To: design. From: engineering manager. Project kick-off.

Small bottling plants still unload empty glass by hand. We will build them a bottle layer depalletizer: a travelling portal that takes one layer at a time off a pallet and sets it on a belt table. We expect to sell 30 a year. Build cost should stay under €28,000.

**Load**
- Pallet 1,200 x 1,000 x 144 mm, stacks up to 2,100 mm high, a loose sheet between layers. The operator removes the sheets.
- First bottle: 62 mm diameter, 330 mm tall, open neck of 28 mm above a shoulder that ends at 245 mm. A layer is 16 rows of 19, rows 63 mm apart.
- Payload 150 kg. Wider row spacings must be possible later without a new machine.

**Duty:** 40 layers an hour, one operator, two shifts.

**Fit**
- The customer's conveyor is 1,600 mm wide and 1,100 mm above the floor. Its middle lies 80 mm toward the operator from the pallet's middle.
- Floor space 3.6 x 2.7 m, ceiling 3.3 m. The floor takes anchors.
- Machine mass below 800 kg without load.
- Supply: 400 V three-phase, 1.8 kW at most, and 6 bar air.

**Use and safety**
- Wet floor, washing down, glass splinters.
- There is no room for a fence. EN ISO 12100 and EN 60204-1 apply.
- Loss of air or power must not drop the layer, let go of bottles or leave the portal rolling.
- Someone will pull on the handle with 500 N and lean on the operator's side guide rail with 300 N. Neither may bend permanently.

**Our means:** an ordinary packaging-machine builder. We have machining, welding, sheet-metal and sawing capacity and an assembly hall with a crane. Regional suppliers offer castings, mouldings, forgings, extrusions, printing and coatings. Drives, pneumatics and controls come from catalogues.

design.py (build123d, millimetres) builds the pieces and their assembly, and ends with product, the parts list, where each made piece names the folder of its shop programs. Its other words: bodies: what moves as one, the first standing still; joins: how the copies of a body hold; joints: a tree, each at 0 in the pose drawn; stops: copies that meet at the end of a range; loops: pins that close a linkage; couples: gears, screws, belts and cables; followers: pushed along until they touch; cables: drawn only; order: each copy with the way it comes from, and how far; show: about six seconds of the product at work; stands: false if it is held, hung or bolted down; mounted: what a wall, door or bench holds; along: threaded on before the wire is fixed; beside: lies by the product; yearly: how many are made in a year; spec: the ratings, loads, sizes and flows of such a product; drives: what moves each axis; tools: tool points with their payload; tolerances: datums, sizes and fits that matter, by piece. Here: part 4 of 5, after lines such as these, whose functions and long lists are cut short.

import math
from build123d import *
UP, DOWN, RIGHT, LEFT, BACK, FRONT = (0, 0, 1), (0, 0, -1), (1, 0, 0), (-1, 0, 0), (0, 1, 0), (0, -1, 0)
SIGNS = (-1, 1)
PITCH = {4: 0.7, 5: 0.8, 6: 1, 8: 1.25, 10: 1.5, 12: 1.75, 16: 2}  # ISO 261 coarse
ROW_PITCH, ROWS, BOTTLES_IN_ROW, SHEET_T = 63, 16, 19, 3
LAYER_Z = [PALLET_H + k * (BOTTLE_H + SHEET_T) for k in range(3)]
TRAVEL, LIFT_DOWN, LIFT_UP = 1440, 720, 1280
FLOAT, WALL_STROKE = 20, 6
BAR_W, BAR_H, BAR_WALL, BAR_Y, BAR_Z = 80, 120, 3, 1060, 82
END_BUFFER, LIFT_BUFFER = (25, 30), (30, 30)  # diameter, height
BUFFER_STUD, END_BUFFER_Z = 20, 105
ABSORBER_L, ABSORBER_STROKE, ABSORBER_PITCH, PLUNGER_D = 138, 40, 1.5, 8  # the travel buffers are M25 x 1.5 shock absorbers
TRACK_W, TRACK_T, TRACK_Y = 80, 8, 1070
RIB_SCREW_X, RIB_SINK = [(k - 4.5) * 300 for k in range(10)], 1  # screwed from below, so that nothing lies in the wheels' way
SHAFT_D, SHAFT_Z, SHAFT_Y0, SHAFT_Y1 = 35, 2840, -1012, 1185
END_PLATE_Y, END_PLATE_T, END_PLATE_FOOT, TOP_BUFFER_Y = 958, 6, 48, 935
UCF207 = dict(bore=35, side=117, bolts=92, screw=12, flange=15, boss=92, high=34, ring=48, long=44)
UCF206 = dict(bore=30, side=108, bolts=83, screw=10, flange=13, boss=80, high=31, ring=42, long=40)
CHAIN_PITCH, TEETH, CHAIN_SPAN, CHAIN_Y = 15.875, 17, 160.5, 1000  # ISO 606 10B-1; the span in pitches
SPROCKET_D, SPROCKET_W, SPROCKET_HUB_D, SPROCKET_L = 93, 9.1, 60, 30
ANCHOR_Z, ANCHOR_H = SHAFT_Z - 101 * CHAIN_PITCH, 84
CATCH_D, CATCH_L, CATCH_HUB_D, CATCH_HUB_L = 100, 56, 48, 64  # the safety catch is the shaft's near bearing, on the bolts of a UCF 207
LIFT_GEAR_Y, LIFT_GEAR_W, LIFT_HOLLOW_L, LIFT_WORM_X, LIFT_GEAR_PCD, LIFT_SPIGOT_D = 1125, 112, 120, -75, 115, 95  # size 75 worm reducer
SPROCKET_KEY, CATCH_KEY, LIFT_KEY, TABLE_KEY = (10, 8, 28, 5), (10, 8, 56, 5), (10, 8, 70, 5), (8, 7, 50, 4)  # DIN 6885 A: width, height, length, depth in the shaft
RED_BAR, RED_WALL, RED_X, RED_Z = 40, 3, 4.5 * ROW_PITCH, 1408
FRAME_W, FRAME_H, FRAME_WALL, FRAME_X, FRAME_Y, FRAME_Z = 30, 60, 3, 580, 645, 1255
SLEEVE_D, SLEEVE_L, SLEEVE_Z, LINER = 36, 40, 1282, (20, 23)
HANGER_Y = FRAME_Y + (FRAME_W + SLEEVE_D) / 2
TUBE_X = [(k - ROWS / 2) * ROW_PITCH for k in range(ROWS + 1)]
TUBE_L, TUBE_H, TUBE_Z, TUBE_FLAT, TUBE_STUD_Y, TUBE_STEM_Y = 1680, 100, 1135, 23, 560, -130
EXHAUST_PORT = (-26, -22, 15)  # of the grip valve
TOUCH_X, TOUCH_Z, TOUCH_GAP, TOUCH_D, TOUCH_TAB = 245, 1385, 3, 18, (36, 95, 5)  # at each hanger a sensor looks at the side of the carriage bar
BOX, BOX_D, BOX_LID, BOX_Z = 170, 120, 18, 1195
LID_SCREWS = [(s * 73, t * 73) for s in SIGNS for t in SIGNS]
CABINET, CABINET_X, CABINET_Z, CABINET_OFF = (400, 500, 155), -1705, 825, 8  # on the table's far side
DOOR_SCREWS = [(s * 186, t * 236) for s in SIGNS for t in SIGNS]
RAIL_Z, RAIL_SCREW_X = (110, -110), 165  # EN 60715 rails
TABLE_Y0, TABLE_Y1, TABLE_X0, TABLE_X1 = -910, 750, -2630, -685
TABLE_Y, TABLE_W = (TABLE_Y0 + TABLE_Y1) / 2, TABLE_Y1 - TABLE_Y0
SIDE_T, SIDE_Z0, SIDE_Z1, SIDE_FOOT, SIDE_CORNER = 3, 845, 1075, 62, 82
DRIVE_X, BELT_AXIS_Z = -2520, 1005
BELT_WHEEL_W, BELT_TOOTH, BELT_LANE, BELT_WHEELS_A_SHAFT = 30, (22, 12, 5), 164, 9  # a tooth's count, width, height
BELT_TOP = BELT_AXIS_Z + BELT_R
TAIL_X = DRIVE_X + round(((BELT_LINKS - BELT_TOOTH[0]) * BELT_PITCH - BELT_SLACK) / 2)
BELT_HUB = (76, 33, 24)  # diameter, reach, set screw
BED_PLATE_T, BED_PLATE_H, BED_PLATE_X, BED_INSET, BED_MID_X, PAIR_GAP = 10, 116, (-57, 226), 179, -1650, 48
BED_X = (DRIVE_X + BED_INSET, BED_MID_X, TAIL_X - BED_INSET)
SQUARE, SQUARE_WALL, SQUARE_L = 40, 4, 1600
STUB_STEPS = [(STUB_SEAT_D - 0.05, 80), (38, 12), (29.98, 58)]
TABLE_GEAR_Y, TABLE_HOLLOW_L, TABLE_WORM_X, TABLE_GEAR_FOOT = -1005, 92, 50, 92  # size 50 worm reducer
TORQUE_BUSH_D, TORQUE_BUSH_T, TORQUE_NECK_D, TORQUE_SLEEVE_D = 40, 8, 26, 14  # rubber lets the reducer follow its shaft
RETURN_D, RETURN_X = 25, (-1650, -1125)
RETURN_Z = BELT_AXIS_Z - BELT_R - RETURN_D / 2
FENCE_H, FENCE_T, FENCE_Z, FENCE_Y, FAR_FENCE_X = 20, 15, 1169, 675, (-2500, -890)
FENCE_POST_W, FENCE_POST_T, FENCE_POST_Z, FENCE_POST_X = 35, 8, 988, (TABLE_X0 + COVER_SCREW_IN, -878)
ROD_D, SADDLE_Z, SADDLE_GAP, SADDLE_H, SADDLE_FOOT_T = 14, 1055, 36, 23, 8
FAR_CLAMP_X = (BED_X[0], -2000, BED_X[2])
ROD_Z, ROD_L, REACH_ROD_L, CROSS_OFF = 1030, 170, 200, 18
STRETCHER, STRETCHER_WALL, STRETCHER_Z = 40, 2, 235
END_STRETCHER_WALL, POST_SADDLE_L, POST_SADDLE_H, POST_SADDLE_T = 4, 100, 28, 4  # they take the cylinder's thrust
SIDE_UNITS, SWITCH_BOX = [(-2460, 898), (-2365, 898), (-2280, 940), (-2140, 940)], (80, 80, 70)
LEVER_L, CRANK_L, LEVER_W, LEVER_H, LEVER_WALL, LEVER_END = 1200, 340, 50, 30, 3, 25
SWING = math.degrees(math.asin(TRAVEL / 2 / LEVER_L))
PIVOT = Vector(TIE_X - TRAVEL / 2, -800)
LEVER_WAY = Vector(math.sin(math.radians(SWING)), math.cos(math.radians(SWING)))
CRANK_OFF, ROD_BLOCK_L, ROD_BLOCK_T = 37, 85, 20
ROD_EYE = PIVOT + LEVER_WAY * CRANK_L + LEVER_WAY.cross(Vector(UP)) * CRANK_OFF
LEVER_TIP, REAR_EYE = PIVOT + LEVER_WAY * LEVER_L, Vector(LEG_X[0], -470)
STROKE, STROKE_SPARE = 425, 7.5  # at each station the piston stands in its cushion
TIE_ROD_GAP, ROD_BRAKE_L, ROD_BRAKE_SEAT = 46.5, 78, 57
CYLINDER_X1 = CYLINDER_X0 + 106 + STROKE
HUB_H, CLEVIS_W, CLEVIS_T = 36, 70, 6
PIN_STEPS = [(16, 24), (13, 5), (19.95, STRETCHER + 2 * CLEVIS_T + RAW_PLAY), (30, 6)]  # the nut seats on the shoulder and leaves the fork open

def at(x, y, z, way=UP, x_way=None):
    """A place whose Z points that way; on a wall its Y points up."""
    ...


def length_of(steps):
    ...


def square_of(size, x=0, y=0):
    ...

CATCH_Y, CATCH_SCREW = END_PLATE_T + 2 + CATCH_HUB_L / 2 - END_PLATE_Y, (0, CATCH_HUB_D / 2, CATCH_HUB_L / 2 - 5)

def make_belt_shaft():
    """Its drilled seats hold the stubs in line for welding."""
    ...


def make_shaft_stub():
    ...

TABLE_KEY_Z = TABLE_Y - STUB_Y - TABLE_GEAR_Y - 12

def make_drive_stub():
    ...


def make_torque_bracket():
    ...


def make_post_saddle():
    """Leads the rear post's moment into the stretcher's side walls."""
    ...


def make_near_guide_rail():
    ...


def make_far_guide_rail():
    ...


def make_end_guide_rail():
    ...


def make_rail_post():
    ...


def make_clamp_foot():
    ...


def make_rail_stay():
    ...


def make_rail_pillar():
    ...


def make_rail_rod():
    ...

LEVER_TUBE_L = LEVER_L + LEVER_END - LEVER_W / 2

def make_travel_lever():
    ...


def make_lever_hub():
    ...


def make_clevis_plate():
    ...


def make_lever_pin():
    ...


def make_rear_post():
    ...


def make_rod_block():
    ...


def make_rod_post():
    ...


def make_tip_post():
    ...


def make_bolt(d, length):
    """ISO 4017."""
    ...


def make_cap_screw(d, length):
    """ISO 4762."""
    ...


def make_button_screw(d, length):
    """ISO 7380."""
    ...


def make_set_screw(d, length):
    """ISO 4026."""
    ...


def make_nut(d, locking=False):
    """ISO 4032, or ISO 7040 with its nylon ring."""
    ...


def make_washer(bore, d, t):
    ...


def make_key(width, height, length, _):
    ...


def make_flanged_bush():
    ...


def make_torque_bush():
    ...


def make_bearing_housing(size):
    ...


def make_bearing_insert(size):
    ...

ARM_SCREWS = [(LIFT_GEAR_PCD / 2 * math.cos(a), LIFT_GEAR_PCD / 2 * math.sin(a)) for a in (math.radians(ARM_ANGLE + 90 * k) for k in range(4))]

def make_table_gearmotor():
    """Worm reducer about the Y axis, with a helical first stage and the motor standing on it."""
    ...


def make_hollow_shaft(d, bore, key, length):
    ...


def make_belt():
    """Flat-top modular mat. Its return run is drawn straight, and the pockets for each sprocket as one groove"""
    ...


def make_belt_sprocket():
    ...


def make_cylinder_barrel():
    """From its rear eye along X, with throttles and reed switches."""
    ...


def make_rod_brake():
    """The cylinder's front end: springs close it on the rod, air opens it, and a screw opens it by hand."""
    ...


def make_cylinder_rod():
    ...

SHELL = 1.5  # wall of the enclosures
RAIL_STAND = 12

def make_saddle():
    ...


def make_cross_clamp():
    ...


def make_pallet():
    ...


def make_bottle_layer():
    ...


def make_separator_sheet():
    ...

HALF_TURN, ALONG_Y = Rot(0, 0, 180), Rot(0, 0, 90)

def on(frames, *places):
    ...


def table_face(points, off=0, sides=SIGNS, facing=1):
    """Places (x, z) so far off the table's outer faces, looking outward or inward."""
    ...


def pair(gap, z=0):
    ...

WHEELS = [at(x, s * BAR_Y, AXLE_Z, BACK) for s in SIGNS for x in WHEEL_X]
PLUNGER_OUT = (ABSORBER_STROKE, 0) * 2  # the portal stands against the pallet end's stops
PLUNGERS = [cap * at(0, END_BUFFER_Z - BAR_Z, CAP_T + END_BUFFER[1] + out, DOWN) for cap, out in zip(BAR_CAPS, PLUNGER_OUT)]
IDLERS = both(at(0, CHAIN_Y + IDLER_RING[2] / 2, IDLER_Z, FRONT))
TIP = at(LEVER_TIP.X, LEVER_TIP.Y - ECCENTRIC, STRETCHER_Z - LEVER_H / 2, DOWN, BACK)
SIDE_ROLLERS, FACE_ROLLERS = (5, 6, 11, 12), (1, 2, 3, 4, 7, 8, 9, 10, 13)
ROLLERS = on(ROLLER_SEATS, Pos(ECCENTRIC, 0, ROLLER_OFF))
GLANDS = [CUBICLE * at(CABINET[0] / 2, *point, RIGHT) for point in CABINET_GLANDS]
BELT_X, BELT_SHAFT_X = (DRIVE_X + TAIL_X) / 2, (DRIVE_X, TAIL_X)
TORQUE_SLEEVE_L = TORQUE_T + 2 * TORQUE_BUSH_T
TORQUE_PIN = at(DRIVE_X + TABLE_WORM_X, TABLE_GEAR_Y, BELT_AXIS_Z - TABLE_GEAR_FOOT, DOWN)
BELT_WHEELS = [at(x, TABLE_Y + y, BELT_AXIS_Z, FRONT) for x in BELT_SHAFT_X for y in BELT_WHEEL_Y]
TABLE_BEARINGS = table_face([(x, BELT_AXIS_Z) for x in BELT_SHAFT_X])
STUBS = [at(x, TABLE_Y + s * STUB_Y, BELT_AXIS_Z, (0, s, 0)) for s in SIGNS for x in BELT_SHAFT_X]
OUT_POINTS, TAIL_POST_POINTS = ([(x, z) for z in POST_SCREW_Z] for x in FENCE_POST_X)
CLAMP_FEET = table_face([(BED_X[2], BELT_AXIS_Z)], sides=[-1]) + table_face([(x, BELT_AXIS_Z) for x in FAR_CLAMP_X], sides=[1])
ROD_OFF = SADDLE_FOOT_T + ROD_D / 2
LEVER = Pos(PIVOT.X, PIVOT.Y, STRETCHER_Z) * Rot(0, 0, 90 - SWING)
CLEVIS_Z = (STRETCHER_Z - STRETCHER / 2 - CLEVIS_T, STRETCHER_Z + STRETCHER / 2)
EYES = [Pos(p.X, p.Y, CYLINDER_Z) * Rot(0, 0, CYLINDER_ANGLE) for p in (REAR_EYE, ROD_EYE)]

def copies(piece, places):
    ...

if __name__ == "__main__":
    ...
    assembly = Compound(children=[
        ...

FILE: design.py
        *copies(make_bolt(8, 16), table_face([(x, RETURN_Z) for x in RETURN_X])),  # Return bolt
        *copies(make_belt_shaft(), [Pos(x, TABLE_Y, BELT_AXIS_Z) * ALONG_Y for x in BELT_SHAFT_X]),  # Belt shaft
        STUBS[0] * make_drive_stub(),  # Drive stub-1
        *copies(make_shaft_stub(), STUBS[1:]),  # Shaft stub
        *copies(make_belt_sprocket(), BELT_WHEELS),  # Belt sprocket
        *copies(make_set_screw(8, 16), on(BELT_WHEELS, at(0, SQUARE / 2 + 16, BELT_HUB[2], BACK))),  # Belt sprocket screw
        Pos(BELT_X, TABLE_Y, BELT_AXIS_Z) * make_belt(),  # Table belt-1
        *copies(make_bearing_housing(UCF206), TABLE_BEARINGS),  # Table bearing housing
        *copies(make_bearing_insert(UCF206), TABLE_BEARINGS),  # Table bearing insert
        *copies(make_set_screw(6, 6), on(TABLE_BEARINGS, at(0, -STUB_STEPS[2][0] / 2 - 6, UCF206["long"] - 5, FRONT))),  # Table bearing set screw
        *copies(make_bolt(10, 30), on(TABLE_BEARINGS, *[Pos(x, y, UCF206["flange"]) for x, y in square_of(UCF206["bolts"])])),  # Table bearing bolt
        STUBS[0] * at(12.5 - TABLE_KEY[3], 0, TABLE_KEY_Z, RIGHT, UP) * make_key(*TABLE_KEY),  # Table key-1
        Pos(DRIVE_X, TABLE_GEAR_Y, BELT_AXIS_Z) * make_table_gearmotor(),  # Table gearmotor-1
        at(DRIVE_X, TABLE_GEAR_Y, BELT_AXIS_Z, FRONT) * make_hollow_shaft(40, 25, TABLE_KEY, TABLE_HOLLOW_L),  # Table gear output-1
        Pos(DRIVE_X + TABLE_WORM_X, TABLE_Y0, BELT_AXIS_Z - TABLE_GEAR_FOOT - TORQUE_BUSH_T) * make_torque_bracket(),  # Torque bracket-1
        *copies(make_torque_bush(), [TORQUE_PIN * at(0, 0, TORQUE_SLEEVE_L / 2, way) for way in (DOWN, UP)]),  # Torque bush
        TORQUE_PIN * make_washer(8.4, TORQUE_SLEEVE_D, TORQUE_SLEEVE_L),  # Torque sleeve-1
        TORQUE_PIN * Pos(0, 0, TORQUE_SLEEVE_L) * make_washer(8.4, 24, 2),  # Torque washer-1
        TORQUE_PIN * Pos(0, 0, TORQUE_SLEEVE_L + 2) * make_bolt(8, 35),  # Torque bolt-1
        Pos(sum(FENCE_POST_X) / 2, TABLE_Y0 + FENCE_T / 2, FENCE_Z) * make_near_guide_rail(),  # Near guide rail-1
        Pos(sum(FAR_FENCE_X) / 2, FENCE_Y, FENCE_Z) * make_far_guide_rail(),  # Far guide rail-1
        Pos(FENCE_POST_X[1] + 6, TABLE_Y + FENCE_T / 2, FENCE_Z) * ALONG_Y * make_end_guide_rail(),  # End guide rail-1
        *copies(make_rail_post(), table_face([(FENCE_POST_X[0], FENCE_POST_Z)], sides=[-1]) + table_face([(FENCE_POST_X[1], FENCE_POST_Z)])),  # Rail post
        *copies(make_bolt(8, 25), table_face(OUT_POINTS, FENCE_POST_T, [-1]) + table_face(TAIL_POST_POINTS, FENCE_POST_T)),  # Rail post bolt
        *copies(make_clamp_foot(), CLAMP_FEET),  # Clamp foot
        *copies(make_bolt(8, 20), on(CLAMP_FEET, *pair(PAIR_GAP, SADDLE_FOOT_T))),  # Clamp foot bolt
        *copies(make_nut(8), [CLAMP_FEET[2] * at(s * PAIR_GAP / 2, 0, -SIDE_T, DOWN) for s in SIGNS]),  # Clamp foot nut
        *copies(make_saddle(), on(CLAMP_FEET, Pos(0, SADDLE_Z - BELT_AXIS_Z, SADDLE_FOOT_T))),  # Saddle
        *copies(make_button_screw(6, 30), on(on(CLAMP_FEET, Pos(0, SADDLE_Z - BELT_AXIS_Z)), *pair(SADDLE_GAP, SADDLE_FOOT_T + SADDLE_H))),  # Saddle screw
        Pos(BED_X[2], TABLE_Y0 - ROD_OFF, ROD_Z) * make_rail_stay(),  # Rail stay-1
        *copies(make_rail_pillar(), [Pos(x, TABLE_Y1 + ROD_OFF, ROD_Z) for x in FAR_CLAMP_X]),  # Rail pillar
        *copies(make_cross_clamp(), [Pos(x, TABLE_Y1 + ROD_OFF, FENCE_Z) for x in FAR_CLAMP_X]),  # Cross clamp
        *copies(make_rail_rod(), [at(x + CROSS_OFF, FENCE_Y + FENCE_T / 2, FENCE_Z, BACK) for x in FAR_CLAMP_X]),  # Rail rod

        *copies(make_clevis_plate(), [Pos(PIVOT.X, PIVOT.Y, z) * ALONG_Y for z in CLEVIS_Z]),  # Clevis plate
        Pos(PIVOT.X, PIVOT.Y, CLEVIS_Z[1] + CLEVIS_T - length_of(PIN_STEPS[:-1])) * make_lever_pin(),  # Lever pin-1
        LEVER * make_lever_hub(),  # Lever hub-1
        *copies(make_flanged_bush(), [LEVER * at(0, 0, s * HUB_H / 2, (0, 0, s)) for s in SIGNS]),  # Lever bush
        LEVER * Pos((LEVER_W + LEVER_TUBE_L) / 2, 0) * make_travel_lever(),  # Travel lever-1
        TIP * make_tip_post(),  # Tip post-1
        LEVER * Pos(CRANK_L, (LEVER_W - ROD_BLOCK_L) / 2, (LEVER_H + ROD_BLOCK_T) / 2) * ALONG_Y * make_rod_block(),  # Rod block-1
        Pos(ROD_EYE.X, ROD_EYE.Y, STRETCHER_Z + LEVER_H / 2 + ROD_BLOCK_T) * make_rod_post(),  # Rod post-1
        Pos(REAR_EYE.X, REAR_EYE.Y, CLEVIS_Z[1]) * make_post_saddle(),  # Post saddle-1
        Pos(REAR_EYE.X, REAR_EYE.Y, CLEVIS_Z[1] + POST_SADDLE_T) * make_rear_post(),  # Rear post-1
        EYES[0] * make_cylinder_barrel(),  # Cylinder barrel-1
        EYES[0] * Pos(CYLINDER_X1, 0) * make_rod_brake(),  # Rod brake-1
        *copies(make_cap_screw(8, 70), [EYES[0] * at(CYLINDER_X1 + ROD_BRAKE_SEAT, y, z, RIGHT) for y, z in square_of(TIE_ROD_GAP)]),  # Rod brake screw
        EYES[1] * make_cylinder_rod(),  # Cylinder rod-1

        Pos() * make_pallet(),  # Pallet-1
        *copies(make_bottle_layer(), [Pos(0, 0, z) for z in LAYER_Z]),  # Bottle layer
        *copies(make_separator_sheet(), [Pos(0, 0, z - SHEET_T) for z in LAYER_Z[1:]]),  # Separator sheet
    ])


# ---------------------------------------------------------------- the product

INOX = "stainless steel 304"


def some(piece, *numbers):
    return [f"{piece}-{k}" for k in numbers]


def run(piece, last, first=1):
    return some(piece, *range(first, last + 1))


def made(names, material=INOX, finish="stainless steel"):
    return {name: {"folder": name.lower().replace(" ", "_"), "material": material, "finish": finish} for name in names.split(", ")}


def standard(size, names):
    return {name: {"bought": size, "material": INOX, "finish": "stainless steel"} for name in names.split(", ")}


def unit(name, material, finish, grams, threads=(), **more):
    return {"bought": name, "material": material, "finish": finish, "grams": grams, **({"threads": list(threads)} if threads else {}), **more}


def thread(d, start, way, length, male=False, pitch=None):
    return {"male": male, "d": d, "pitch": pitch or PITCH[d], "from": list(start), "to": list(Vector(start) + Vector(way) * length)}


def stud(d, length, pitch=None):
    return [thread(d, (0, 0, 0), DOWN, length, True, pitch)]


def put(names, way=UP, travel=60):
    return {"put": [names] if isinstance(names, str) else names, "from": list(way), "travel": travel}


def group(name, first, *steps):
    return {"group": name, "steps": [{"put": [first] if isinstance(first, str) else first}, *steps]}


def halves(piece, count, ways=(FRONT, BACK), travel=60):
    """The first half of the copies comes from one way, the second from the other."""
    return [put(run(piece, count // 2), ways[0], travel), put(run(piece, count, count // 2 + 1), ways[1], travel)]


def hinge(name, base, point, axis, **more):
    return {"name": name, "type": "hinge", "on": base, "moves": name, "at": list(point), "axis": list(axis), **more}


def slide(name, base, body, point, axis, span, **more):
    return {"name": name, "type": "slide", "on": base, "moves": body, "at": list(point), "axis": list(axis), "range": span, **more}


def joined(how, firsts, seconds):
    firsts = [firsts] * len(seconds) if isinstance(firsts, str) else firsts
    return [[a, b, how] for a, b in zip(seconds, firsts, strict=True)]


LIFT_MOTOR = "worm gear motor size 75, 30:1, hollow shaft 35, IEC 90 B14 brake motor 400 V 1.1 kW 1400 rpm, 10 Nm spring brake, 24 V encoder"
TABLE_MOTOR = "helical worm gear motor size 50, 300:1, hollow shaft 25 with torque limiter 160 Nm, motor 400 V 0.12 kW 1400 rpm"
CYLINDER = "pneumatic cylinder ISO 15552 50 x 425, cushioned, with spring-applied rod brake 1600 N, ball eyes, throttles and two reed switches"
ABSORBER = "hydraulic shock absorber M25 x 1.5, stroke 40, 110 J, self-compensating, with end stop"
CATCH = "flanged overspeed safety catch with ball bearing, bore 35, 400 Nm, trips at 70 rpm, with 24 V switch"
GRIPPER = "inflatable gripper tube 1680 long, pneumatic actuator 1 bar"
IDLER = "stainless idler sprocket 10B-1 17 teeth on a sealed ball bearing, bore 16"
CONTROL_BOX, SWITCH_CABINET = "stainless enclosure 170 x 170 x 120 IP66", "stainless enclosure 400 x 500 x 155 with gasket and earth stud"
ALLOY, STEEL, NYLON = "aluminium 6061-T6", "steel C45", "PA6"
OPERATOR_THREAD = stud(22, 16, 1.5)
BLOCK_THREAD, SWITCH_THREAD = ([thread(22, (0, 0, z), DOWN, 16, pitch=1.5)] for z in (0, SWITCH_BOX[2]))


def flange_bearing(name, size, code, finish, grams):
    title = f"four-bolt flange bearing {code}, sealed"
    return {f"{name} housing": unit(title, "cast iron", finish, grams[0]),
            f"{name} insert": unit(title, "bearing steel 100Cr6", "steel", grams[1], [thread(6, (0, -size["ring"] / 2, size["long"] - 5), BACK, (size["ring"] - size["bore"]) / 2)])}


PIECES = {
    **made("Track, Track rib, Track stop, Pallet guide, Guide wing, Wheel bar, Bar cap, Base tie, Roller channel, Foot plate, Near upright, Far upright, "
           "Buffer rest, Cable duct, Crossbeam, Bearing plate, Conduit, Idler plate, Idler post, End washer, Torque arm, Torque lug, Chain anchor, Anchor block, Shaft spacer, Torque spacer, "
           "Head end tube, Head middle tube, Head side tube, Hanger sleeve, Carrier bar, Clamp rail, Clamp sleeve, Sensor tab, Manifold socket, Pitch comb, Side cheek, Cheek bracket, Manifold, "
           "Manifold cap, Valve stand, Handle, Handle bracket, Handle stay, Lower leg, Leg sleeve, Leg sole, Upper leg, Long stretcher, End stretcher, Valve shelf, "
           "Shelf strut, Near table side, Far table side, Tail cover, Outfeed cover, Transfer plate, Bed end plate, Bed middle plate, Bed tube, Bed runner, "
           "Return rod, Belt shaft, Drive stub, Shaft stub, Torque bracket, Near guide rail, Far guide rail, End guide rail, Rail post, Clamp foot, Rail stay, "
           "Rail pillar, Rail rod, Clevis plate, Lever hub, Travel lever, Tip post, Rod block, Rod post, Post saddle, Rear post, Wing foot, Lift guide"),
    **made("Grooved wheel, Plain wheel, Axle, Axle spacer, Eccentric bush, Hanger rod, Lever pin", "stainless steel 303"),
    **made("Carriage plate, Striker pad, Roller web, Chain keeper, Carriage bar, Bar flange, Bar sleeve", "mild steel S235", "#c8281e paint"),
    **made("Cross shaft", STEEL, "dark grey paint"),
    **made("Guide roller", "acetal (POM)", "white plastic"),
    **made("Wear strip", "HDPE", "green plastic"),
    **made("Landing bar", "PP", "black plastic"),
    **made("Clamp pad", "rubber", "black rubber"),

    **standard("ISO10642 M5x12", "Rib screw"),
    **standard("ISO10642 M5x16", "Strip screw"),
    **standard("ISO4026 M8x16", "Belt sprocket screw"),
    **standard("ISO4017 M8x12", "Bed bolt"),
    **standard("ISO4017 M8x16", "Flange bolt, Post bolt, Cover bolt, Return bolt, Keeper bolt"),
    **standard("ISO4017 M8x20", "Beam bolt, Foot bolt, Arm bolt, Handle bolt, Clamp foot bolt"),
    **standard("ISO4017 M8x25", "Idler bolt, Cabinet bolt, Rail post bolt"),
    **standard("ISO4017 M8x35", "Torque bolt"),
    **standard("ISO4017 M8x40", "Loop bolt"),
    **standard("ISO4017 M8x45", "Side roller bolt"),
    **standard("ISO4017 M8x140", "Clamp bolt"),
    **standard("ISO4017 M10x20", "Axle bolt"),
    **standard("ISO4017 M10x25", "End bolt"),
    **standard("ISO4017 M10x30", "Table bearing bolt"),
    **standard("ISO4017 M10x55", "Lug bolt"),
    **standard("ISO4017 M10x65", "Leg bolt"),
    **standard("ISO4017 M12x35", "Shaft bearing bolt"),
    **standard("ISO4762 M4x10", "Junction screw, Air unit screw, Side unit screw"),
    **standard("ISO4762 M4x30", "Limit screw"),
    **standard("ISO4762 M4x35", "Valve screw"),
    **standard("ISO4762 M8x60", "Anchor screw"),
    **standard("ISO4762 M8x70", "Rod brake screw"),
    **standard("ISO7380 M4x6", "Duct screw"),
    **standard("ISO7380 M4x8", "Box screw"),
    **standard("ISO7380 M5x8", "Rail screw"),
    **standard("ISO7380 M5x12", "Transfer screw"),
    **standard("ISO7380 M5x30", "Lid screw"),
    **standard("ISO7380 M6x10", "Clip screw"),
    **standard("ISO7380 M6x12", "Earth screw"),
    **standard("ISO7380 M6x30", "Saddle screw"),
    **standard("ISO7380 M8x40", "Roller screw"),
    **standard("ISO7380 M10x60", "Hanger screw"),
    **standard("ISO4026 M6x6", "Shaft bearing set screw, Table bearing set screw"),
    **standard("ISO4026 M8x12", "Sprocket set screw"),
    **standard("ISO4032 M6", "Earth nut"),
    **standard("ISO4032 M8", "Cabinet nut, Cover nut, Clamp foot nut"),
    **standard("ISO4032 M10", "Leg nut"),
    **standard("ISO4032 M16", "Foot lock nut"),
    **standard("ISO7040 M6", "Tube nut"),
    **standard("ISO7040 M8", "Foot nut, Idler nut, Beam nut, Clamp nut, Handle nut, Buffer nut, Loop nut"),
    **standard("ISO7040 M10", "Lug nut"),
    **standard("ISO7040 M12", "Shaft bearing nut"),
    **standard("ISO7040 M16", "Lock nut"),
    **standard("ISO7089 M5", "Transfer washer"),
    **standard("ISO7089 M8", "Roller washer"),
    **standard("ISO7089 M10", "Leg washer"),
    **standard("ISO7089 M16", "Large washer"),
    "Wheel bearing inner": {"bought": "BEARING 6204"}, "Wheel bearing outer": {"bought": "BEARING 6204"},
    "Roller bearing inner": {"bought": "BEARING 6201"}, "Roller bearing outer": {"bought": "BEARING 6201"},
    "Rivet nut": unit("knurled blind rivet nut M5, flush head", INOX, "stainless steel", 2, [thread(5, (0, 0, 0), UP, 11)]),
    "Comb nut": unit("knurled blind rivet nut M6, flush head", INOX, "stainless steel", 4, [thread(6, (0, 0, 0), UP, 14)]),
    "Roller circlip": unit("circlip DIN 472 32 x 1.2", "stainless spring steel 301", "stainless steel", 2, flexible=True),
    "Wedge washer": unit("pair of wedge-locking washers M10", INOX, "stainless steel", 2),
    "Box washer": unit("bonded sealing washer M4", INOX, "stainless steel", 0.3),
    "Cabinet washer": unit("bonded sealing washer M8", INOX, "stainless steel", 1),
    "Cabinet spacer": unit("spacer 8.4 x 20 x 8", INOX, "stainless steel", 16),
    "Earth lug": unit("serrated ring lug M6 for 6 mm2", "copper", "tin", 0.7),
    "Sensor nut": unit("sensor nut M18 x 1", "brass C360", "nickel", 8, [thread(TOUCH_D, (0, 0, 0), UP, 4, pitch=1)]),
    "Clamp washer": unit("thick washer DIN 7349 M8", INOX, "stainless steel", 9),
    "Side roller spacer": unit("spacer 8.4 x 16 x 4", INOX, "stainless steel", 5),
    "Torque sleeve": unit("spacer 8.4 x 14 x 21", INOX, "stainless steel", 16),
    "Torque bush": unit("rubber collar bush 14 x 26 x 40, 70 Shore A", "rubber NR", "black rubber", 11),
    "Torque washer": unit("large washer ISO 7093 M8", INOX, "stainless steel", 6),
    "Post washer": unit("large washer ISO 7093 M8", INOX, "stainless steel", 6),
    "Sprocket key": unit("parallel key DIN 6885 A 10x8x28", STEEL, "steel", 16),
    "Catch key": unit("parallel key DIN 6885 A 10x8x56", STEEL, "steel", 34),
    "Lift key": unit("parallel key DIN 6885 A 10x8x70", STEEL, "steel", 43),
    "Table key": unit("parallel key DIN 6885 A 8x7x50", STEEL, "steel", 21),
    "Travel buffer": unit(ABSORBER, INOX, "stainless steel", 360, [thread(END_BUFFER[0], (0, 0, END_BUFFER[1]), DOWN, ABSORBER_L, True, ABSORBER_PITCH)]),
    "Buffer plunger": unit(ABSORBER, "stainless steel 420", "chrome", 30),
    "Travel buffer nut": unit("lock nut M25 x 1.5", INOX, "stainless steel", 25, [thread(END_BUFFER[0], (0, 0, 0), UP, 8, pitch=ABSORBER_PITCH)]),
    "Lift buffer": unit("rubber-metal buffer 30 x 30 with M8 stud", "rubber NR", "black rubber", 38, stud(8, BUFFER_STUD)),
    "Sleeve liner": unit("plain bearing bush 20 x 23 x 10", "phosphor bronze", "bronze", 9),
    "Lever bush": unit("flanged plain bearing bush 20 x 23 x 17", "phosphor bronze", "bronze", 17),
    "Levelling foot": unit("levelling foot 104 with M16 stem", INOX, "dark grey plastic", 420, [thread(16, (0, 0, 50), UP, 120, True)]),
    "Frame plug": unit("ribbed tube plug 60 x 30", "LDPE", "black plastic", 10),
    "Carrier plug": unit("ribbed tube plug 30 x 30", "LDPE", "white plastic", 5),
    "Handle plug": unit("ribbed tube plug, round 45", "LDPE", "black plastic", 10),
    "Hand screw": unit("star knob screw M6 x 10", NYLON, "black plastic", 16, stud(6, 10)),
    "Saddle": unit("saddle clamp for 14 rod", "PA6-GF30", "black plastic", 30),
    "Cross clamp": unit("cross clamp 14 x 14 with clamping lever", "PA6-GF30", "dark grey plastic", 95),
    **flange_bearing("Shaft bearing", UCF207, "UCF207", "dark grey paint", (1230, 270)),
    **flange_bearing("Table bearing", UCF206, "UCF206", "#1f4590 paint", (900, 200)),

    "Lift gearmotor": unit(LIFT_MOTOR, ALLOY, "#8d9496 paint", 26000, [thread(8, (x, -LIFT_GEAR_W / 2, z), BACK, 16) for x, z in ARM_SCREWS]),
    "Lift gear output": unit(LIFT_MOTOR, STEEL, "steel", 900),
    "Lift encoder": unit(LIFT_MOTOR, ALLOY, "black paint", 300),
    "Safety catch": unit(CATCH, "ductile iron", "dark grey paint", 2900),
    "Safety catch hub": unit(CATCH, STEEL, "steel", 410, [thread(6, CATCH_SCREW, FRONT, (CATCH_HUB_D - SHAFT_D) / 2)]),
    "Lift sprocket": unit("stainless sprocket 10B-1 17 teeth, bore 35 with keyway", INOX, "stainless steel", 620, [thread(8, (0, s * SPROCKET_HUB_D / 2, 17), (0, -s, 0), 12.5) for s in SIGNS]),
    "Idler sprocket": unit(IDLER, INOX, "stainless steel", 350),
    "Idler ring": unit(IDLER, "bearing steel 100Cr6", "steel", 40),
    "Lift chain": unit("roller chain ISO 606 10B-1 with zinc-flake coating, 22 kN, 338 pitches with connecting link", STEEL, "zinc steel", 5100),
    "Table gearmotor": unit(TABLE_MOTOR, ALLOY, "#a4adb0 paint", 10000, [thread(8, (TABLE_WORM_X, 0, -TABLE_GEAR_FOOT), UP, 16)]),
    "Table gear output": unit(TABLE_MOTOR, STEEL, "steel", 520),
    "Table belt": unit("flat-top mat chain, closed by a hinge pin, 158 links of pitch 25.4, 1615 wide", "acetal (POM)", "#d2d3d8 plastic", 80000),
    "Belt sprocket": unit("sprocket for mat chain, pitch 25.4, 22 teeth, 40 square bore", NYLON, "white plastic", 620, [thread(8, (0, BELT_HUB[0] / 2, BELT_HUB[2]), FRONT, 18)]),
    "Cylinder barrel": unit(CYLINDER, ALLOY, "aluminium", 2700, [thread(8, (CYLINDER_X1, y, z), LEFT, 16) for y, z in square_of(TIE_ROD_GAP)]),
    "Rod brake": unit(CYLINDER, ALLOY, "black paint", 1100),
    "Cylinder rod": unit(CYLINDER, STEEL, "chrome", 1700),
    "Gripper tube": unit(GRIPPER, "rubber CR", "black rubber", 700, [thread(6, (s * TUBE_STUD_Y, 0, FRAME_Z - TUBE_Z + 10), DOWN, 20, True) for s in SIGNS]),
    "Tube walls": unit(GRIPPER, "rubber CR", "black rubber", 5200),
    "Hose fitting": unit("push-in fitting M10x1 with sealing ring, for 8 hose", "brass C360", "nickel", 16, stud(10, 6, 1)),
    "Inlet fitting": unit("push-in fitting M16x1 with sealing ring, for 14 hose", "brass C360", "nickel", 45, stud(16, 6, 1)),
    "Relief valve": unit("relief valve 1 bar M16x1, bore 11", "brass C360", "nickel", 85, stud(16, 6, 1)),
    "Pressure switch": unit("pressure sensor 0.2 to 2 bar 24 V, M12 plug", INOX, "stainless steel", 90, stud(10, 6, 1)),
    "Grip valve": unit("3/2 double solenoid valve 24 V 2 W, external pilot 6 bar, vacuum to 2 bar, with check valve", ALLOY, "dark grey paint", 420,
                       [thread(16, (0, 0, 30), DOWN, 12, pitch=1), thread(16, EXHAUST_PORT, BACK, 8, pitch=1)]),
    "Ejector": unit("air ejector 6 bar, 300 l/min, with solenoid valve 24 V 2 W and silencer", ALLOY, "aluminium", 130, stud(16, 6, 1)),
    "Grip regulator": unit("low-pressure air regulator 0.2 to 1 bar with nipple", ALLOY, "dark grey paint", 260, stud(16, 10, 1)),
    "Main air valve": unit("lockable hand shut-off and exhaust valve G1/2", ALLOY, "dark grey paint", 250),
    "Service unit": unit("filter regulator G1/2, locked at 6 bar, with gauge and soft-start dump valve 24 V 2 W", ALLOY, "#a4adb0 paint", 950),
    "Travel valve": unit("5/3 solenoid valve 24 V 2 W, pressure centre, with inlet tee", ALLOY, "dark grey paint", 420),
    "Brake valve": unit("3/2 solenoid valve 24 V 2 W, vents when off", ALLOY, "dark grey paint", 330),
    "Air unit": unit("filter regulator 0 to 8 bar with gauge", ALLOY, "#a4adb0 paint", 480),
    "Contact sensor": unit("inductive proximity sensor M18 24 V, 8 mm range, normally closed, M12 plug", "brass C360", "nickel", 50, stud(TOUCH_D, 46, 1)),
    "Limit sensor": unit("inductive limit sensor 24 V, 15 mm range, M12 plug", "PBT-GF30", "grey plastic", 180),
    "Control box": unit(CONTROL_BOX, INOX, "stainless steel", 1200, [thread(5, (x, y, BOX_D - BOX_LID), DOWN, 14) for x, y in LID_SCREWS]),
    "Control lid": unit("lid for " + CONTROL_BOX, INOX, "stainless steel", 480),
    "Cabinet": unit(SWITCH_CABINET, INOX, "stainless steel", 6400, [*(thread(5, (x, y, CABINET[2] - BOX_LID), DOWN, 14) for x, y in DOOR_SCREWS),
                                                                  *(thread(5, (s * RAIL_SCREW_X, y, RAIL_STAND), DOWN, RAIL_STAND - SHELL) for s in SIGNS for y in RAIL_Z)]),
    "Cabinet door": unit("lid for " + SWITCH_CABINET, INOX, "stainless steel", 2700),
    "Lit selector": unit("illuminated selector head 22 mm", "PC", "orange plastic", 25, OPERATOR_THREAD),
    "Legend plate": unit("legend plate for 22 mm controls", ALLOY, "white plastic", 3),
    "Selector": unit("selector head 22 mm", NYLON, "black plastic", 25, OPERATOR_THREAD),
    "Emergency stop": unit("emergency stop mushroom head 22 mm, latching", NYLON, "red plastic", 40, OPERATOR_THREAD),
    "Push button": unit("push button head 22 mm", "zinc", "chrome", 30, OPERATOR_THREAD),
    "Isolator handle": unit("lockable isolator handle 22 mm", NYLON, "red plastic", 40, OPERATOR_THREAD),
    "Contact block": unit("two-pole contact block 24 V with fixing collar", "PA6 V0", "dark grey plastic", 40, BLOCK_THREAD),
    "Isolator": unit("enclosed three-pole isolator 400 V 16 A IP65 with supply and earth terminals and glands", "PC V0", "grey plastic", 300, SWITCH_THREAD),
    "Stop box": unit("enclosed two-pole contact block 24 V IP65 with gland", "PC V0", "yellow plastic", 200, SWITCH_THREAD),
    "Filter fan": unit("filter fan 24 V 3 W 25 m3/h IP54, clip fixing", "ABS V0", "light grey plastic", 220),
    "Outlet filter": unit("outlet grille with filter mat, clip fixing", "ABS V0", "light grey plastic", 90),
    "Vent hood": unit("hose-proof hood IP56 with gasket for filter frame 108 x 108, clip fixing", INOX, "stainless steel", 340),
    "Grommet": unit("grommet 14", "rubber EPDM", "black rubber", 1),
    "Slot grommet": unit("oblong grommet 90 x 14", "rubber EPDM", "black rubber", 3),
    "Loop clamp": unit("twin hose clamp 10 and 8", "PP", "black plastic", 20),
    "Cable clip": unit("cable P-clip 8 with M6 nut", INOX, "stainless steel", 10, [thread(6, (0, 0, 0), UP, 6)]),
    "Cable gland": unit("cable gland M20", NYLON, "grey plastic", 12, stud(20, 9, 1.5)),
    "Gland nut": unit("gland lock nut M20", NYLON, "grey plastic", 2, [thread(20, (0, 0, 0), UP, 5, pitch=1.5)]),
    "DIN rail": unit("top-hat rail EN 60715 35 x 7.5, 350 long", "steel DC01", "zinc steel", 120),
    "Lift inverter": unit("frequency inverter 400 V 1.5 kW 4.1 A with safe torque off and brake relay, rail clip", "PC V0", "dark grey plastic", 1300),
    "Braking resistor": unit("braking resistor 200 ohm in a guard, rail clip", ALLOY, "aluminium", 500),
    "Safety relay": unit("two-channel safety relay 24 V for stop and enabling buttons, rail clip", "PA6 V0", "yellow plastic", 200),
    "PLC": unit("PLC 24 V, 24 inputs, 16 outputs, rail clip", "PC V0", "grey plastic", 420),
    "Power supply": unit("power supply 400 V to 24 V 2.5 A, rail clip", ALLOY, "aluminium", 450),
    "Motor breaker": unit("motor circuit breaker 400 V, rail clip", "PA6 V0", "light grey plastic", 280),
    "Terminal strip": unit("three-tier terminal strip 2.5 mm2 with earth terminals, rail clip", "PA6 V0", "grey plastic", 220),
    "Table contactor": unit("contactor 400 V 9 A, coil 24 V, rail clip", "PA6 V0", "light grey plastic", 320),
    "Brake contactor": unit("contactor 400 V 9 A with mirror contact, coil 24 V, rail clip", "PA6 V0", "light grey plastic", 320),
    "Head junction box": unit("junction box 110 x 178 x 70 with terminals and glands", ALLOY, "#a4adb0 paint", 750),
    "Head terminal box": unit("connector box with eight keyed M8 sockets and terminals", "PBT-GF30", "dark grey plastic", 110),
    "Supply box": unit("terminal box 24 V for valves and reed switches, with glands", ALLOY, "#a4adb0 paint", 480),

    "Pallet": unit("glassworks pallet 1200 x 1000", "pine", "#b5703a paint", 25000, prop=True),
    "Bottle layer": unit("layer of 304 empty bottles", "glass", "#c6d3da plastic", 122000, prop=True),
    "Separator sheet": unit("separator sheet", "PP", "#2d5c9c plastic", 900, prop=True),
}

WHEEL_NAMES = run("Grooved wheel", 2) + run("Plain wheel", 2)
UPRIGHTS, TABLE_SIDES = ["Near upright-1", "Far upright-1"], ["Near table side-1", "Far table side-1"]
STUB_NAMES = ["Drive stub-1", *run("Shaft stub", 3)]
TUBE_COUNT = len(TUBE_X)
SHAFT_WHEELS = [range(k * BELT_WHEELS_A_SHAFT + 1, (k + 1) * BELT_WHEELS_A_SHAFT + 1) for k in (0, 1)]
ROLLER_WAYS = [Plane(place).z_dir for place in ROLLERS]


def all_of(**counts):
    return [name for piece, count in counts.items() for name in run(piece.replace("_", " "), count)]


DEVICES = all_of(Lift_inverter=1, Braking_resistor=1, Brake_contactor=1, Safety_relay=1, PLC=1, Power_supply=1, Motor_breaker=2, Terminal_strip=1, Table_contactor=1)

BODIES = {
    "frame": [],
    "portal": all_of(
        Wheel_bar=2, Bar_cap=4, Travel_buffer=4, Travel_buffer_nut=4, Base_tie=1, Roller_channel=1, Wheel_bearing_inner=8, Axle=4, Axle_spacer=8, Axle_bolt=8, Foot_plate=2,
        Near_upright=1, Far_upright=1, Lift_guide=2, Foot_bolt=8, Foot_nut=8, Idler_bolt=4, Idler_nut=4, Buffer_rest=2, Lift_buffer=4, Buffer_nut=2, Cable_duct=1, Duct_screw=4,
        Slot_grommet=2, Clip_screw=1, Cable_clip=1, Earth_screw=1, Earth_lug=1, Earth_nut=1, Loop_clamp=1, Loop_bolt=1, Loop_nut=1,
        Crossbeam=1, Bearing_plate=2, Conduit=1, Beam_bolt=8, Beam_nut=8, Safety_catch=1, Shaft_bearing_housing=1, Shaft_bearing_bolt=8, Shaft_bearing_nut=8, Lift_chain=2,
        Idler_plate=2, Idler_post=2, Idler_ring=2, Post_washer=2, Post_bolt=2, Lift_gearmotor=1, Lift_encoder=1, Torque_arm=1, Arm_bolt=4, Torque_lug=1, Torque_spacer=1, Lug_bolt=1,
        Lug_nut=1, Handle=1, Handle_plug=2, Handle_bracket=1, Handle_stay=1, Handle_bolt=4, Handle_nut=4, Control_box=1, Box_washer=4, Box_screw=4, Control_lid=1, Lid_screw=4,
        Legend_plate=4, Lit_selector=1, Selector=3, Emergency_stop=1, Push_button=2, Contact_block=7, Grommet=2, Head_junction_box=1, Junction_screw=2,
        Limit_sensor=2, Limit_screw=4, Air_unit=1, Air_unit_screw=2),
    "carriage": all_of(Carriage_plate=2, Striker_pad=4, Roller_web=2, Eccentric_bush=12, Roller_bearing_inner=12, Roller_washer=8, Roller_screw=8, Side_roller_spacer=4, Side_roller_bolt=4,
                       Chain_anchor=2, Anchor_block=2, Chain_keeper=2, Keeper_bolt=4, Anchor_screw=4, Carriage_bar=2, Bar_flange=4, Bar_sleeve=4, Flange_bolt=12,
                       Hanger_rod=4, Hanger_screw=4, Large_washer=4, Lock_nut=4)
    + ["Loop clamp-2", "Loop bolt-2", "Loop nut-2"],
    "head": all_of(Head_end_tube=2, Head_middle_tube=1, Head_side_tube=2, Frame_plug=10, Hanger_sleeve=4, Sleeve_liner=4, Carrier_bar=TUBE_COUNT, Carrier_plug=2 * TUBE_COUNT,
                   Clamp_rail=2, Clamp_pad=2, Clamp_sleeve=8, Clamp_bolt=8, Clamp_washer=8, Clamp_nut=8, Pitch_comb=3, Comb_nut=6, Hand_screw=6, Gripper_tube=TUBE_COUNT, Tube_nut=2 * TUBE_COUNT,
                   Landing_bar=2, Side_cheek=2, Cheek_bracket=6, Manifold=1, Manifold_cap=2, Manifold_socket=2, Hose_fitting=TUBE_COUNT, Inlet_fitting=1, Relief_valve=1, Pressure_switch=1,
                   Valve_stand=1, Grip_valve=1, Grip_regulator=1, Ejector=1, Valve_screw=2, Sensor_tab=4, Contact_sensor=4, Sensor_nut=8, Head_terminal_box=1) + some("Junction screw", 5, 6),
    "left walls": ["Tube walls-1"],
    "right walls": ["Tube walls-2"],
    "top layer": ["Bottle layer-3"],
    "lift shaft": all_of(Cross_shaft=1, Safety_catch_hub=1, Catch_key=1, Shaft_bearing_insert=1, Shaft_bearing_set_screw=2, Sprocket_key=2, Lift_key=1, Lift_sprocket=2, Sprocket_set_screw=2,
                         Lift_gear_output=1, Shaft_spacer=1, End_washer=1, Wedge_washer=1, End_bolt=1),
    "lever": [*all_of(Travel_lever=1, Lever_hub=1, Lever_bush=2, Tip_post=1, Rod_block=1, Rod_post=1), "Post washer-4", "Post bolt-4", "Eccentric bush-13", "Roller bearing inner-13", "Roller washer-9", "Roller screw-9"],
    "cylinder": ["Cylinder barrel-1", "Rod brake-1", *run("Rod brake screw", 4)],
    "piston": ["Cylinder rod-1"],

    "belt drive": ["Belt shaft-1", "Drive stub-1", "Shaft stub-2", *some("Belt sprocket", *SHAFT_WHEELS[0]), *some("Belt sprocket screw", *SHAFT_WHEELS[0]),
                   *some("Table bearing insert", 1, 3), *some("Table bearing set screw", 1, 3), "Table key-1", "Table gear output-1", "End washer-2", "Wedge washer-2", "End bolt-2"],
    "belt tail": ["Belt shaft-2", *some("Shaft stub", 1, 3), *some("Belt sprocket", *SHAFT_WHEELS[1]), *some("Belt sprocket screw", *SHAFT_WHEELS[1]),
                  *some("Table bearing insert", 2, 4), *some("Table bearing set screw", 2, 4)],
    **{f"plunger {k}": [f"Buffer plunger-{k}"] for k in range(1, 5)},
    **{f"idler {k}": [f"Idler sprocket-{k}"] for k in (1, 2)},
    **{f"wheel {k}": [name, *some("Wheel bearing outer", 2 * k - 1, 2 * k)] for k, name in enumerate(WHEEL_NAMES, 1)},
    **{f"roller {k}": [f"Guide roller-{k}", f"Roller bearing outer-{k}", f"Roller circlip-{k}"] for k in range(1, 14)},
}

SET_DOWN, CARRY = BELT_TOP - LAYER_Z[2], 450  # lift at which the layer stands on the belt, and at which it clears the guide rails
JOINTS = [
    slide("travel", "frame", "portal", (0, -BAR_Y, TRACK_T), RIGHT, [-TRAVEL, 0], after={"lift": CARRY}, lifts_off=True),  # its weight keeps it on the tracks
    slide("lift", "portal", "carriage", (0, CHAIN_Y, ANCHOR_Z), UP, [-LIFT_DOWN, LIFT_UP]),  # it goes below 0 only as the layers are taken off
    slide("float", "carriage", "head", (RED_X, HANGER_Y, SLEEVE_Z), UP, [0, FLOAT], holds_by="load"),
    # The rubber tubes swell and fall flat, all on one valve
    slide("grip left", "head", "left walls", (0, 0, TUBE_Z), LEFT, [-WALL_STROKE, 0]),
    slide("grip right", "head", "right walls", (0, 0, TUBE_Z), RIGHT, [-WALL_STROKE, 0]),
    slide("release", "head", "top layer", (0, 0, TUBE_Z), DOWN, [0, CARRY - SET_DOWN], after={"lift": CARRY, "travel": -TRAVEL}, comes_out=True, holds_by="load"),
    hinge("belt drive", "frame", (DRIVE_X, TABLE_Y0, BELT_AXIS_Z), FRONT),
    hinge("belt tail", "frame", (TAIL_X, TABLE_Y0, BELT_AXIS_Z), FRONT),
    hinge("lift shaft", "portal", (0, END_PLATE_Y, SHAFT_Z), FRONT),
    hinge("lever", "frame", LEVER.position, UP, range=[0, 2 * SWING]),
    hinge("cylinder", "frame", EYES[0].position, UP),  # a ball eye; the lever lets it swing 5 degrees in all
    slide("stroke", "cylinder", "piston", EYES[0].position, (ROD_EYE - REAR_EYE).normalized(), [STROKE_SPARE - STROKE, STROKE_SPARE]),
    *(slide(f"plunger {k}", "portal", f"plunger {k}", place.position, Plane(place).z_dir, [out - ABSORBER_STROKE, out]) for k, (place, out) in enumerate(zip(PLUNGERS, PLUNGER_OUT), 1)),
    *(hinge(f"idler {k}", "portal", place.position, FRONT) for k, place in enumerate(IDLERS, 1)),
    *(hinge(f"wheel {k}", "portal", place.position, BACK) for k, place in enumerate(WHEELS, 1)),
    *(hinge(f"roller {k}", "carriage" if k < 13 else "lever", place.position, way) for k, (place, way) in enumerate(zip(ROLLERS, ROLLER_WAYS), 1)),
]

COUPLES = [  # the gearmotor turns the shaft, and the chains draw the carriage; listed from the driven axis back to the shaft
    *({"follows": "lift shaft", "drive": "lift", "ratio": 360 / (TEETH * CHAIN_PITCH), "between": [f"Lift sprocket-{k}", f"Chain anchor-{k}"], "belt": f"Lift chain-{k}"} for k in (1, 2)),
    *({"follows": f"idler {k}", "drive": "lift shaft", "between": [f"Idler sprocket-{k}", f"Lift sprocket-{k}"], "belt": f"Lift chain-{k}"} for k in (1, 2)),
    {"follows": "belt tail", "drive": "belt drive", "between": ["Belt sprocket-14", "Belt sprocket-5"], "belt": "Table belt-1"},
]

JOINS = [  # all welds are TIG; the lift guides are stitched along their edges, and the sleeves' welds are dressed flush
    *joined("weld", "Track-1", run("Track stop", 2)), *joined("weld", "Track-2", run("Track stop", 4, 3)),
    *joined("weld", "Pallet guide-1", run("Guide wing", 2)), *joined("weld", run("Guide wing", 2), run("Wing foot", 2)),
    *joined("weld", "Base tie-1", [*run("Wheel bar", 2), "Roller channel-1"]),
    *joined("weld", some("Wheel bar", 1, 1, 2, 2, 1, 2), run("Bar cap", 4) + run("Foot plate", 2)),
    *joined("weld", [*UPRIGHTS, UPRIGHTS[1]], [*run("Buffer rest", 2), "Torque lug-1"]), *joined("weld", UPRIGHTS, run("Lift guide", 2)),
    *joined("weld", "Crossbeam-1", [*run("Bearing plate", 2), "Conduit-1"]),
    *joined("weld", run("Idler plate", 2), run("Idler post", 2)),
    *joined("weld", some("Carriage plate", 1, 2, 1, 1, 2, 2), run("Roller web", 2) + run("Striker pad", 4)),
    *joined("weld", some("Carriage bar", 1, 1, 2, 2, 1, 2, 1, 2), run("Bar flange", 4) + run("Bar sleeve", 4)),
    *(j for k in (1, 2) for j in joined("weld", f"Head side tube-{k}", [*run("Head end tube", 2), "Head middle tube-1", *run("Cheek bracket", 3 * k, 3 * k - 2)])),
    *joined("weld", some("Side cheek", 1, 1, 1, 2, 2, 2), run("Cheek bracket", 6)),
    *joined("weld", some("Head end tube", 1, 1, 2, 2) * 2, run("Hanger sleeve", 4) + run("Sensor tab", 4)),
    *joined("weld", "Manifold-1", [*run("Manifold cap", 2), *run("Manifold socket", 2), "Valve stand-1", "Head middle tube-1"]),
    *joined("weld", ["Handle bracket-1", "Handle bracket-1", "Handle stay-1"], ["Handle-1", "Handle stay-1", "Handle-1"]),
    *joined("weld", run("Lower leg", 4) * 3, run("Leg sole", 4) + some("Long stretcher", 1, 1, 2, 2) + some("End stretcher", 1, 2, 1, 2)),
    *joined("weld", ["Lower leg-3", "Valve shelf-1", "Long stretcher-2", "End stretcher-1", "Post saddle-1"], ["Valve shelf-1", "Shelf strut-1", "Shelf strut-1", "Post saddle-1", "Rear post-1"]),
    *joined("weld", "Long stretcher-1", run("Clevis plate", 2)), *joined("weld", sorted(run("Lower leg", 4) * 2), run("Leg sleeve", 8)),
    *joined("weld", TABLE_SIDES[0], [*run("Upper leg", 2), "Torque bracket-1"]), *joined("weld", TABLE_SIDES[1], run("Upper leg", 4, 3)),
    *joined("weld", some("Bed tube", 1, 3, 1, 3, 2, 2), run("Bed end plate", 4) + run("Bed middle plate", 2)),
    *(j for tube in run("Bed tube", 3) for j in joined("weld", tube, run("Bed runner", 10))),
    *joined("weld", some("Belt shaft", 1, 2, 1, 2), STUB_NAMES),
    *joined("weld", "Near guide rail-1", [*run("Rail post", 2), "End guide rail-1"]), *joined("weld", run("Rail post", 3, 2), ["Rail stay-1", "End guide rail-1"]),
    *joined("weld", "Far guide rail-1", run("Rail rod", 3)),
    *joined("weld", "Travel lever-1", ["Lever hub-1", "Tip post-1", "Rod block-1"]), *joined("weld", "Rod block-1", ["Rod post-1"]),
    *joined("glue", run("Clamp rail", 2), run("Clamp pad", 2)),
    *joined("press", [name for name in WHEEL_NAMES for _ in SIGNS], run("Wheel bearing outer", 8)),
    *joined("press", run("Guide roller", 13), run("Roller bearing outer", 13)),
    *joined("press", run("Hanger sleeve", 4), run("Sleeve liner", 4)), *joined("press", "Lever hub-1", run("Lever bush", 2)),
    *joined("press", ["Head end tube-2", "Head middle tube-1", "Head end tube-1", "Head end tube-1", "Head middle tube-1", "Head end tube-2", *some("Head side tube", 2, 1, 1, 2)], run("Frame plug", 10)),
    *joined("press", run("Carrier bar", TUBE_COUNT) * 2, run("Carrier plug", 2 * TUBE_COUNT)), *joined("press", "Handle-1", run("Handle plug", 2)),
    *joined("press", UPRIGHTS, run("Grommet", 2)), *joined("press", UPRIGHTS[0], run("Slot grommet", 2)),
    *joined("crimp", run("Bed runner", 10) + ["Outfeed cover-1"] * 5, run("Rivet nut", 15)),
    *joined("crimp", some("Head end tube", 1, 1, 2, 2) + some("Head middle tube", 1, 1), run("Comb nut", 6)),
    *joined("clamp", run("Rail pillar", 3) + run("Rail rod", 3), run("Cross clamp", 3) * 2),
    *joined("clamp", some("DIN rail", *[1] * 5, *[2] * 5), DEVICES), *joined("clamp", "Cabinet-1", ["Filter fan-1", "Outlet filter-1"]),
    *joined("clamp", ["Filter fan-1", "Outlet filter-1"], run("Vent hood", 2)),
    *joined("rests", ["Pallet-1", "Bottle layer-1", "Separator sheet-1", "Bottle layer-2"], ["Bottle layer-1", "Separator sheet-1", "Bottle layer-2", "Separator sheet-2"]),
]


def roller_groups():
    return [group(f"roller {k}", f"Guide roller-{k}", put([f"Roller bearing inner-{k}", f"Roller bearing outer-{k}"], way, 20), put(f"Roller circlip-{k}", way, 20))
            for k, way in enumerate(ROLLER_WAYS, 1)]


def fit_rollers(*numbers):
    way = ROLLER_WAYS[numbers[0] - 1]
    kind, pieces = (SIDE_ROLLERS, ("Side roller spacer", "Side roller bolt")) if numbers[0] in SIDE_ROLLERS else (FACE_ROLLERS, ("Roller washer", "Roller screw"))
    return [put(some("Eccentric bush", *numbers), way), *(put(f"@roller {k}", way) for k in numbers), *(put(some(piece, *(kind.index(k) + 1 for k in numbers)), way) for piece in pieces)]


def fit_earth(k):
    return [put(f"Earth screw-{k}", FRONT), put(f"Earth lug-{k}", BACK), put(f"Earth nut-{k}", BACK)]


def wheel_group(k, name):
    rings = [[f"Wheel bearing inner-{n}", f"Wheel bearing outer-{n}"] for n in (2 * k - 1, 2 * k)]
    return group(f"wheel {k}", name, put(rings[0], FRONT), put(rings[1], BACK), put(f"Axle-{k}", BACK, 90), put(f"Axle spacer-{2 * k - 1}", FRONT), put(f"Axle spacer-{2 * k}", BACK))


INWARD, ACROSS = (BACK, FRONT), (LEFT, RIGHT)
ORDER = [  # screws into tapped holes get threadlocker
    # Tracks and pallet guide
    group("near track", "Track-1", put(run("Track stop", 2)), put("Track rib-1"), put(run("Rib screw", len(RIB_SCREW_X)), DOWN)), group("far track", "Track-2", put(run("Track stop", 4, 3))),
    {"put": ["@near track"]}, put("@far track"),
    group("pallet guide", "Pallet guide-1", put(run("Guide wing", 2), RIGHT), put(run("Wing foot", 2), DOWN)), put("@pallet guide"),

    # Portal base on its wheels
    *(wheel_group(k, name) for k, name in enumerate(WHEEL_NAMES, 1)),
    group("base", "Base tie-1", *halves("Wheel bar", 2), put("Roller channel-1"), put(some("Bar cap", 1, 3), LEFT), put(some("Bar cap", 2, 4), RIGHT), put(run("Foot plate", 2)),
          *(put([f"Travel buffer-{k}", f"Buffer plunger-{k}"], way, 120) for k, way in enumerate(ACROSS * 2, 1)),
          put(some("Travel buffer nut", 1, 3), LEFT, 80), put(some("Travel buffer nut", 2, 4), RIGHT, 80), *(put(f"@wheel {k}", DOWN, 100) for k in range(1, 5)),
          put(some("Axle bolt", 1, 3, 5, 7), FRONT), put(some("Axle bolt", 2, 4, 6, 8), BACK)),
    put("@base", UP, 200),

    # Table stand and travel drive
    *roller_groups(),
    group("stand", run("Lower leg", 4), put(run("Leg sleeve", 8), RIGHT), put(run("Leg sole", 4), DOWN), put(run("Long stretcher", 2) + run("End stretcher", 2), UP, 450), put(run("Clevis plate", 2), BACK), put("Post saddle-1"),
          put("Rear post-1"), put("Valve shelf-1", FRONT), put("Shelf strut-1", BACK), put(run("Foot lock nut", 4), DOWN), put(run("Levelling foot", 4), DOWN, 100)),
    put("@stand", UP, 600),
    group("lever", "Travel lever-1", put("Lever hub-1", -LEVER_WAY), put("Rod block-1"), put("Rod post-1"), put("Tip post-1", DOWN), *halves("Lever bush", 2, (DOWN, UP)), *fit_rollers(13)),
    {"put": ["@lever"], "path": [[0, 340, 0], [0, 0, 550]]}, put("Lever pin-1", UP, 100), put("Large washer-5", DOWN), put("Lock nut-5", DOWN),
    group("cylinder", ["Cylinder barrel-1", "Rod brake-1", "Cylinder rod-1"], put(run("Rod brake screw", 4), (ROD_EYE - REAR_EYE).normalized(), 90)),
    put("@cylinder"), put(some("Post washer", 3, 4)), put(some("Post bolt", 3, 4)),
    put(["Travel valve-1", "Brake valve-1", "Supply box-1"], BACK), put(run("Valve screw", 6, 3) + some("Junction screw", 3, 4), BACK), *fit_earth(2),

    # Table top
    group("near side", TABLE_SIDES[0], put(run("Upper leg", 2), DOWN), put("Torque bracket-1", FRONT)),
    group("far side", TABLE_SIDES[1], put(run("Upper leg", 4, 3), DOWN)),
    group("outfeed", "Outfeed cover-1", put(run("Rivet nut", 15, 11), LEFT), put("Transfer plate-1", LEFT, 100), put(run("Transfer washer", 5), LEFT), put(run("Transfer screw", 5), LEFT)),
    *(group(f"belt shaft {k}", f"Belt shaft-{k}", put(STUB_NAMES[k - 1], FRONT), put(STUB_NAMES[k + 1], BACK), put(some("Belt sprocket", *wheels), BACK, 1700),
            put(some("Belt sprocket screw", *wheels))) for k, wheels in enumerate(SHAFT_WHEELS, 1)),
    group("rails", "Near guide rail-1", put("End guide rail-1", BACK), put(run("Rail post", 2), FRONT), put("Rail post-3", BACK), put("Rail stay-1", FRONT)),
    group("far rail", "Far guide rail-1", put(run("Rail rod", 3), BACK)),
    group("table top", run("Bed tube", 3), *halves("Bed end plate", 4), *halves("Bed middle plate", 2), put(run("Bed runner", 10)), put(run("Rivet nut", 10)),
          put(run("Wear strip", 10)), put(run("Strip screw", 10)),
          put("@belt shaft 1", LEFT, 200), put("@belt shaft 2", RIGHT, 200), put("@near side", FRONT, 220), put(run("Return rod", 2), BACK), put("@far side", BACK, 150),
          *halves("Bed bolt", 4), *halves("Return bolt", 4),
          *(put([f"Table bearing housing-{k}", f"Table bearing insert-{k}"], FRONT if k < 3 else BACK, 160) for k in range(1, 5)),
          *halves("Table bearing bolt", 16), put(run("Table bearing set screw", 4), DOWN, 12), {"put": ["Table belt-1"], "in_place": "wound"},
          put("Tail cover-1", RIGHT), put("@outfeed", LEFT, 100), put(run("Cover nut", 8), UP, 260),
          put(run("Cover bolt", 2), FRONT), put(run("Cover bolt", 6, 3), BACK),
          put("Clamp foot-1", FRONT), put(run("Clamp foot", 4, 2), BACK), put(run("Clamp foot nut", 2), UP, 120), put(run("Clamp foot bolt", 2), FRONT), put(run("Clamp foot bolt", 8, 3), BACK),
          put("@rails", UP, 150), put(run("Rail post bolt", 4), FRONT), put(run("Rail post bolt", 6, 5), BACK), put(run("Rail pillar", 3), BACK),
          put("Saddle-1", FRONT), put(run("Saddle", 4, 2), BACK), put(run("Saddle screw", 2), FRONT), put(run("Saddle screw", 8, 3), BACK),
          put(run("Cross clamp", 3)), put("@far rail", FRONT, 150),
          *halves("Torque bush", 2, (UP, DOWN), 30), put("Torque sleeve-1", DOWN), put("Table key-1", RIGHT, 20), put(["Table gearmotor-1", "Table gear output-1"], FRONT, 150),
          put("Torque washer-1", DOWN), put("Torque bolt-1", DOWN), put("End washer-2", FRONT), put("Wedge washer-2", FRONT), put("End bolt-2", FRONT)),
    put("@table top", UP, 300), put(some("Leg washer", 1, 2, 5, 6), LEFT), put(some("Leg washer", 3, 4, 7, 8), RIGHT),
    put(some("Leg bolt", 1, 2, 5, 6), LEFT, 80), put(some("Leg bolt", 3, 4, 7, 8), RIGHT, 80),
    put(some("Leg nut", 1, 2, 5, 6), RIGHT), put(some("Leg nut", 3, 4, 7, 8), LEFT),
    put(["Isolator-1", "Stop box-1", "Main air valve-1", "Service unit-1"], BACK), put(run("Side unit screw", 6) + some("Valve screw", 7, 8), BACK, 90),
    put(["Isolator handle-1", "Emergency stop-2"], BACK),

    # Cabinet, wired on a bench
    group("cabinet", "Cabinet-1", put(run("DIN rail", 2), BACK, 200), put(run("Rail screw", 4), BACK, 200), put(run("Cable gland", len(GLANDS)), LEFT),
          {"put": run("Gland nut", len(GLANDS)), "path": [[15, 0, 0], [0, 200, 0]]}, put(DEVICES, BACK, 200), put("Filter fan-1", RIGHT), put("Outlet filter-1", LEFT), *halves("Vent hood", 2, (RIGHT, LEFT))),
    put(run("Cabinet spacer", 4), BACK), put("@cabinet", BACK), put(run("Cabinet washer", 4), BACK, 200), put(run("Cabinet bolt", 4), BACK, 200),
    {"put": run("Cabinet nut", 4), "path": [[0, -12, 0], [0, 0, 260]]}, put("Cabinet door-1", BACK), put(run("Lid screw", 8, 5), BACK),

    # Uprights with their controls
    group("handle", "Handle bracket-1", put("Handle-1", DOWN), put("Handle stay-1", RIGHT, 450), *halves("Handle plug", 2, ACROSS)),
    group("control lid", "Control lid-1", put(run("Legend plate", 4), FRONT), put(["Lit selector-1", *run("Selector", 3)], FRONT), put(run("Contact block", 4), BACK)),
    group("near upright", UPRIGHTS[0], put("Lift guide-1", BACK, 80), put("Buffer rest-1", BACK), put("Lift buffer-1"), put(run("Slot grommet", 2), FRONT), put("Cable duct-1", FRONT),
          put("Cable clip-1", BACK, 40), put([*run("Duct screw", 4), "Clip screw-1"], FRONT), *fit_earth(1),
          put("@handle", FRONT), put(run("Handle bolt", 4), FRONT, 25), put(run("Handle nut", 4), BACK, 80),
          put("Control box-1", FRONT, 130), put(run("Box washer", 4), FRONT, 130), put([*run("Box screw", 4), "Grommet-1"], FRONT, 130),
          put(["Emergency stop-1", "Push button-1"]), put("Push button-2", RIGHT), put(some("Contact block", 5, 6), DOWN, 20), put("Contact block-7", LEFT, 20),
          put("@control lid", FRONT), put(run("Lid screw", 4), FRONT)),
    group("far upright", UPRIGHTS[1], put("Lift guide-2", FRONT, 80), put("Buffer rest-2", FRONT), put("Torque lug-1", BACK), put("Lift buffer-3"),
          put(["Head junction box-1", "Grommet-2"], BACK), put(run("Junction screw", 2), BACK, 90), put("Loop clamp-1", RIGHT), put("Loop bolt-1", RIGHT), put("Loop nut-1", LEFT),
          put([*run("Limit sensor", 2), "Air unit-1"], LEFT), put(run("Limit screw", 4) + run("Air unit screw", 2), LEFT)),
    put("@near upright", BACK, 200), put("@far upright", FRONT, 300), *halves("Foot bolt", 8), *halves("Foot nut", 8, INWARD, 120),
    *(group(f"idler {k}", f"Idler plate-{k}", put(f"Idler post-{k}", way), put([f"Idler ring-{k}", f"Idler sprocket-{k}"], way), put(f"Post washer-{k}", way), put(f"Post bolt-{k}", way))
      for k, way in enumerate(INWARD, 1)),
    *({"put": [f"@idler {k}"], "path": [[0, 15 * way[1], 0], [0, 0, 150], [0, 150 * way[1], 0]]} for k, way in enumerate(INWARD, 1)), *halves("Idler bolt", 4), *halves("Idler nut", 4, INWARD, 120),

    # Head and carriage, built on a bench and lowered into the uprights
    group("manifold", "Manifold-1", *halves("Manifold cap", 2, ACROSS), put(run("Manifold socket", 2)), put("Valve stand-1", BACK)),
    group("grip valve", "Grip valve-1", put("Ejector-1", DOWN)), *(group(f"clamp rail {k}", f"Clamp rail-{k}", put(f"Clamp pad-{k}")) for k in (1, 2)),
    *(group(f"bar {k}", f"Carriage bar-{k}", put(f"Bar flange-{2 * k - 1}", FRONT), put(f"Bar flange-{2 * k}", BACK), put(some("Bar sleeve", k, k + 2))) for k in (1, 2)),
    *(group(f"slider {k}", f"Carriage plate-{k}", put(f"Roller web-{k}", way), put(some("Striker pad", 2 * k - 1, 2 * k), INWARD[k - 1]), *fit_rollers(6 * k - 1, 6 * k), *fit_rollers(*range(6 * k - 5, 6 * k - 1)),
            put(f"Anchor block-{k}", way), put(f"Chain anchor-{k}", way), put(some("Anchor screw", 2 * k - 1, 2 * k), INWARD[k - 1], 70)) for k, way in ((1, FRONT), (2, BACK))),
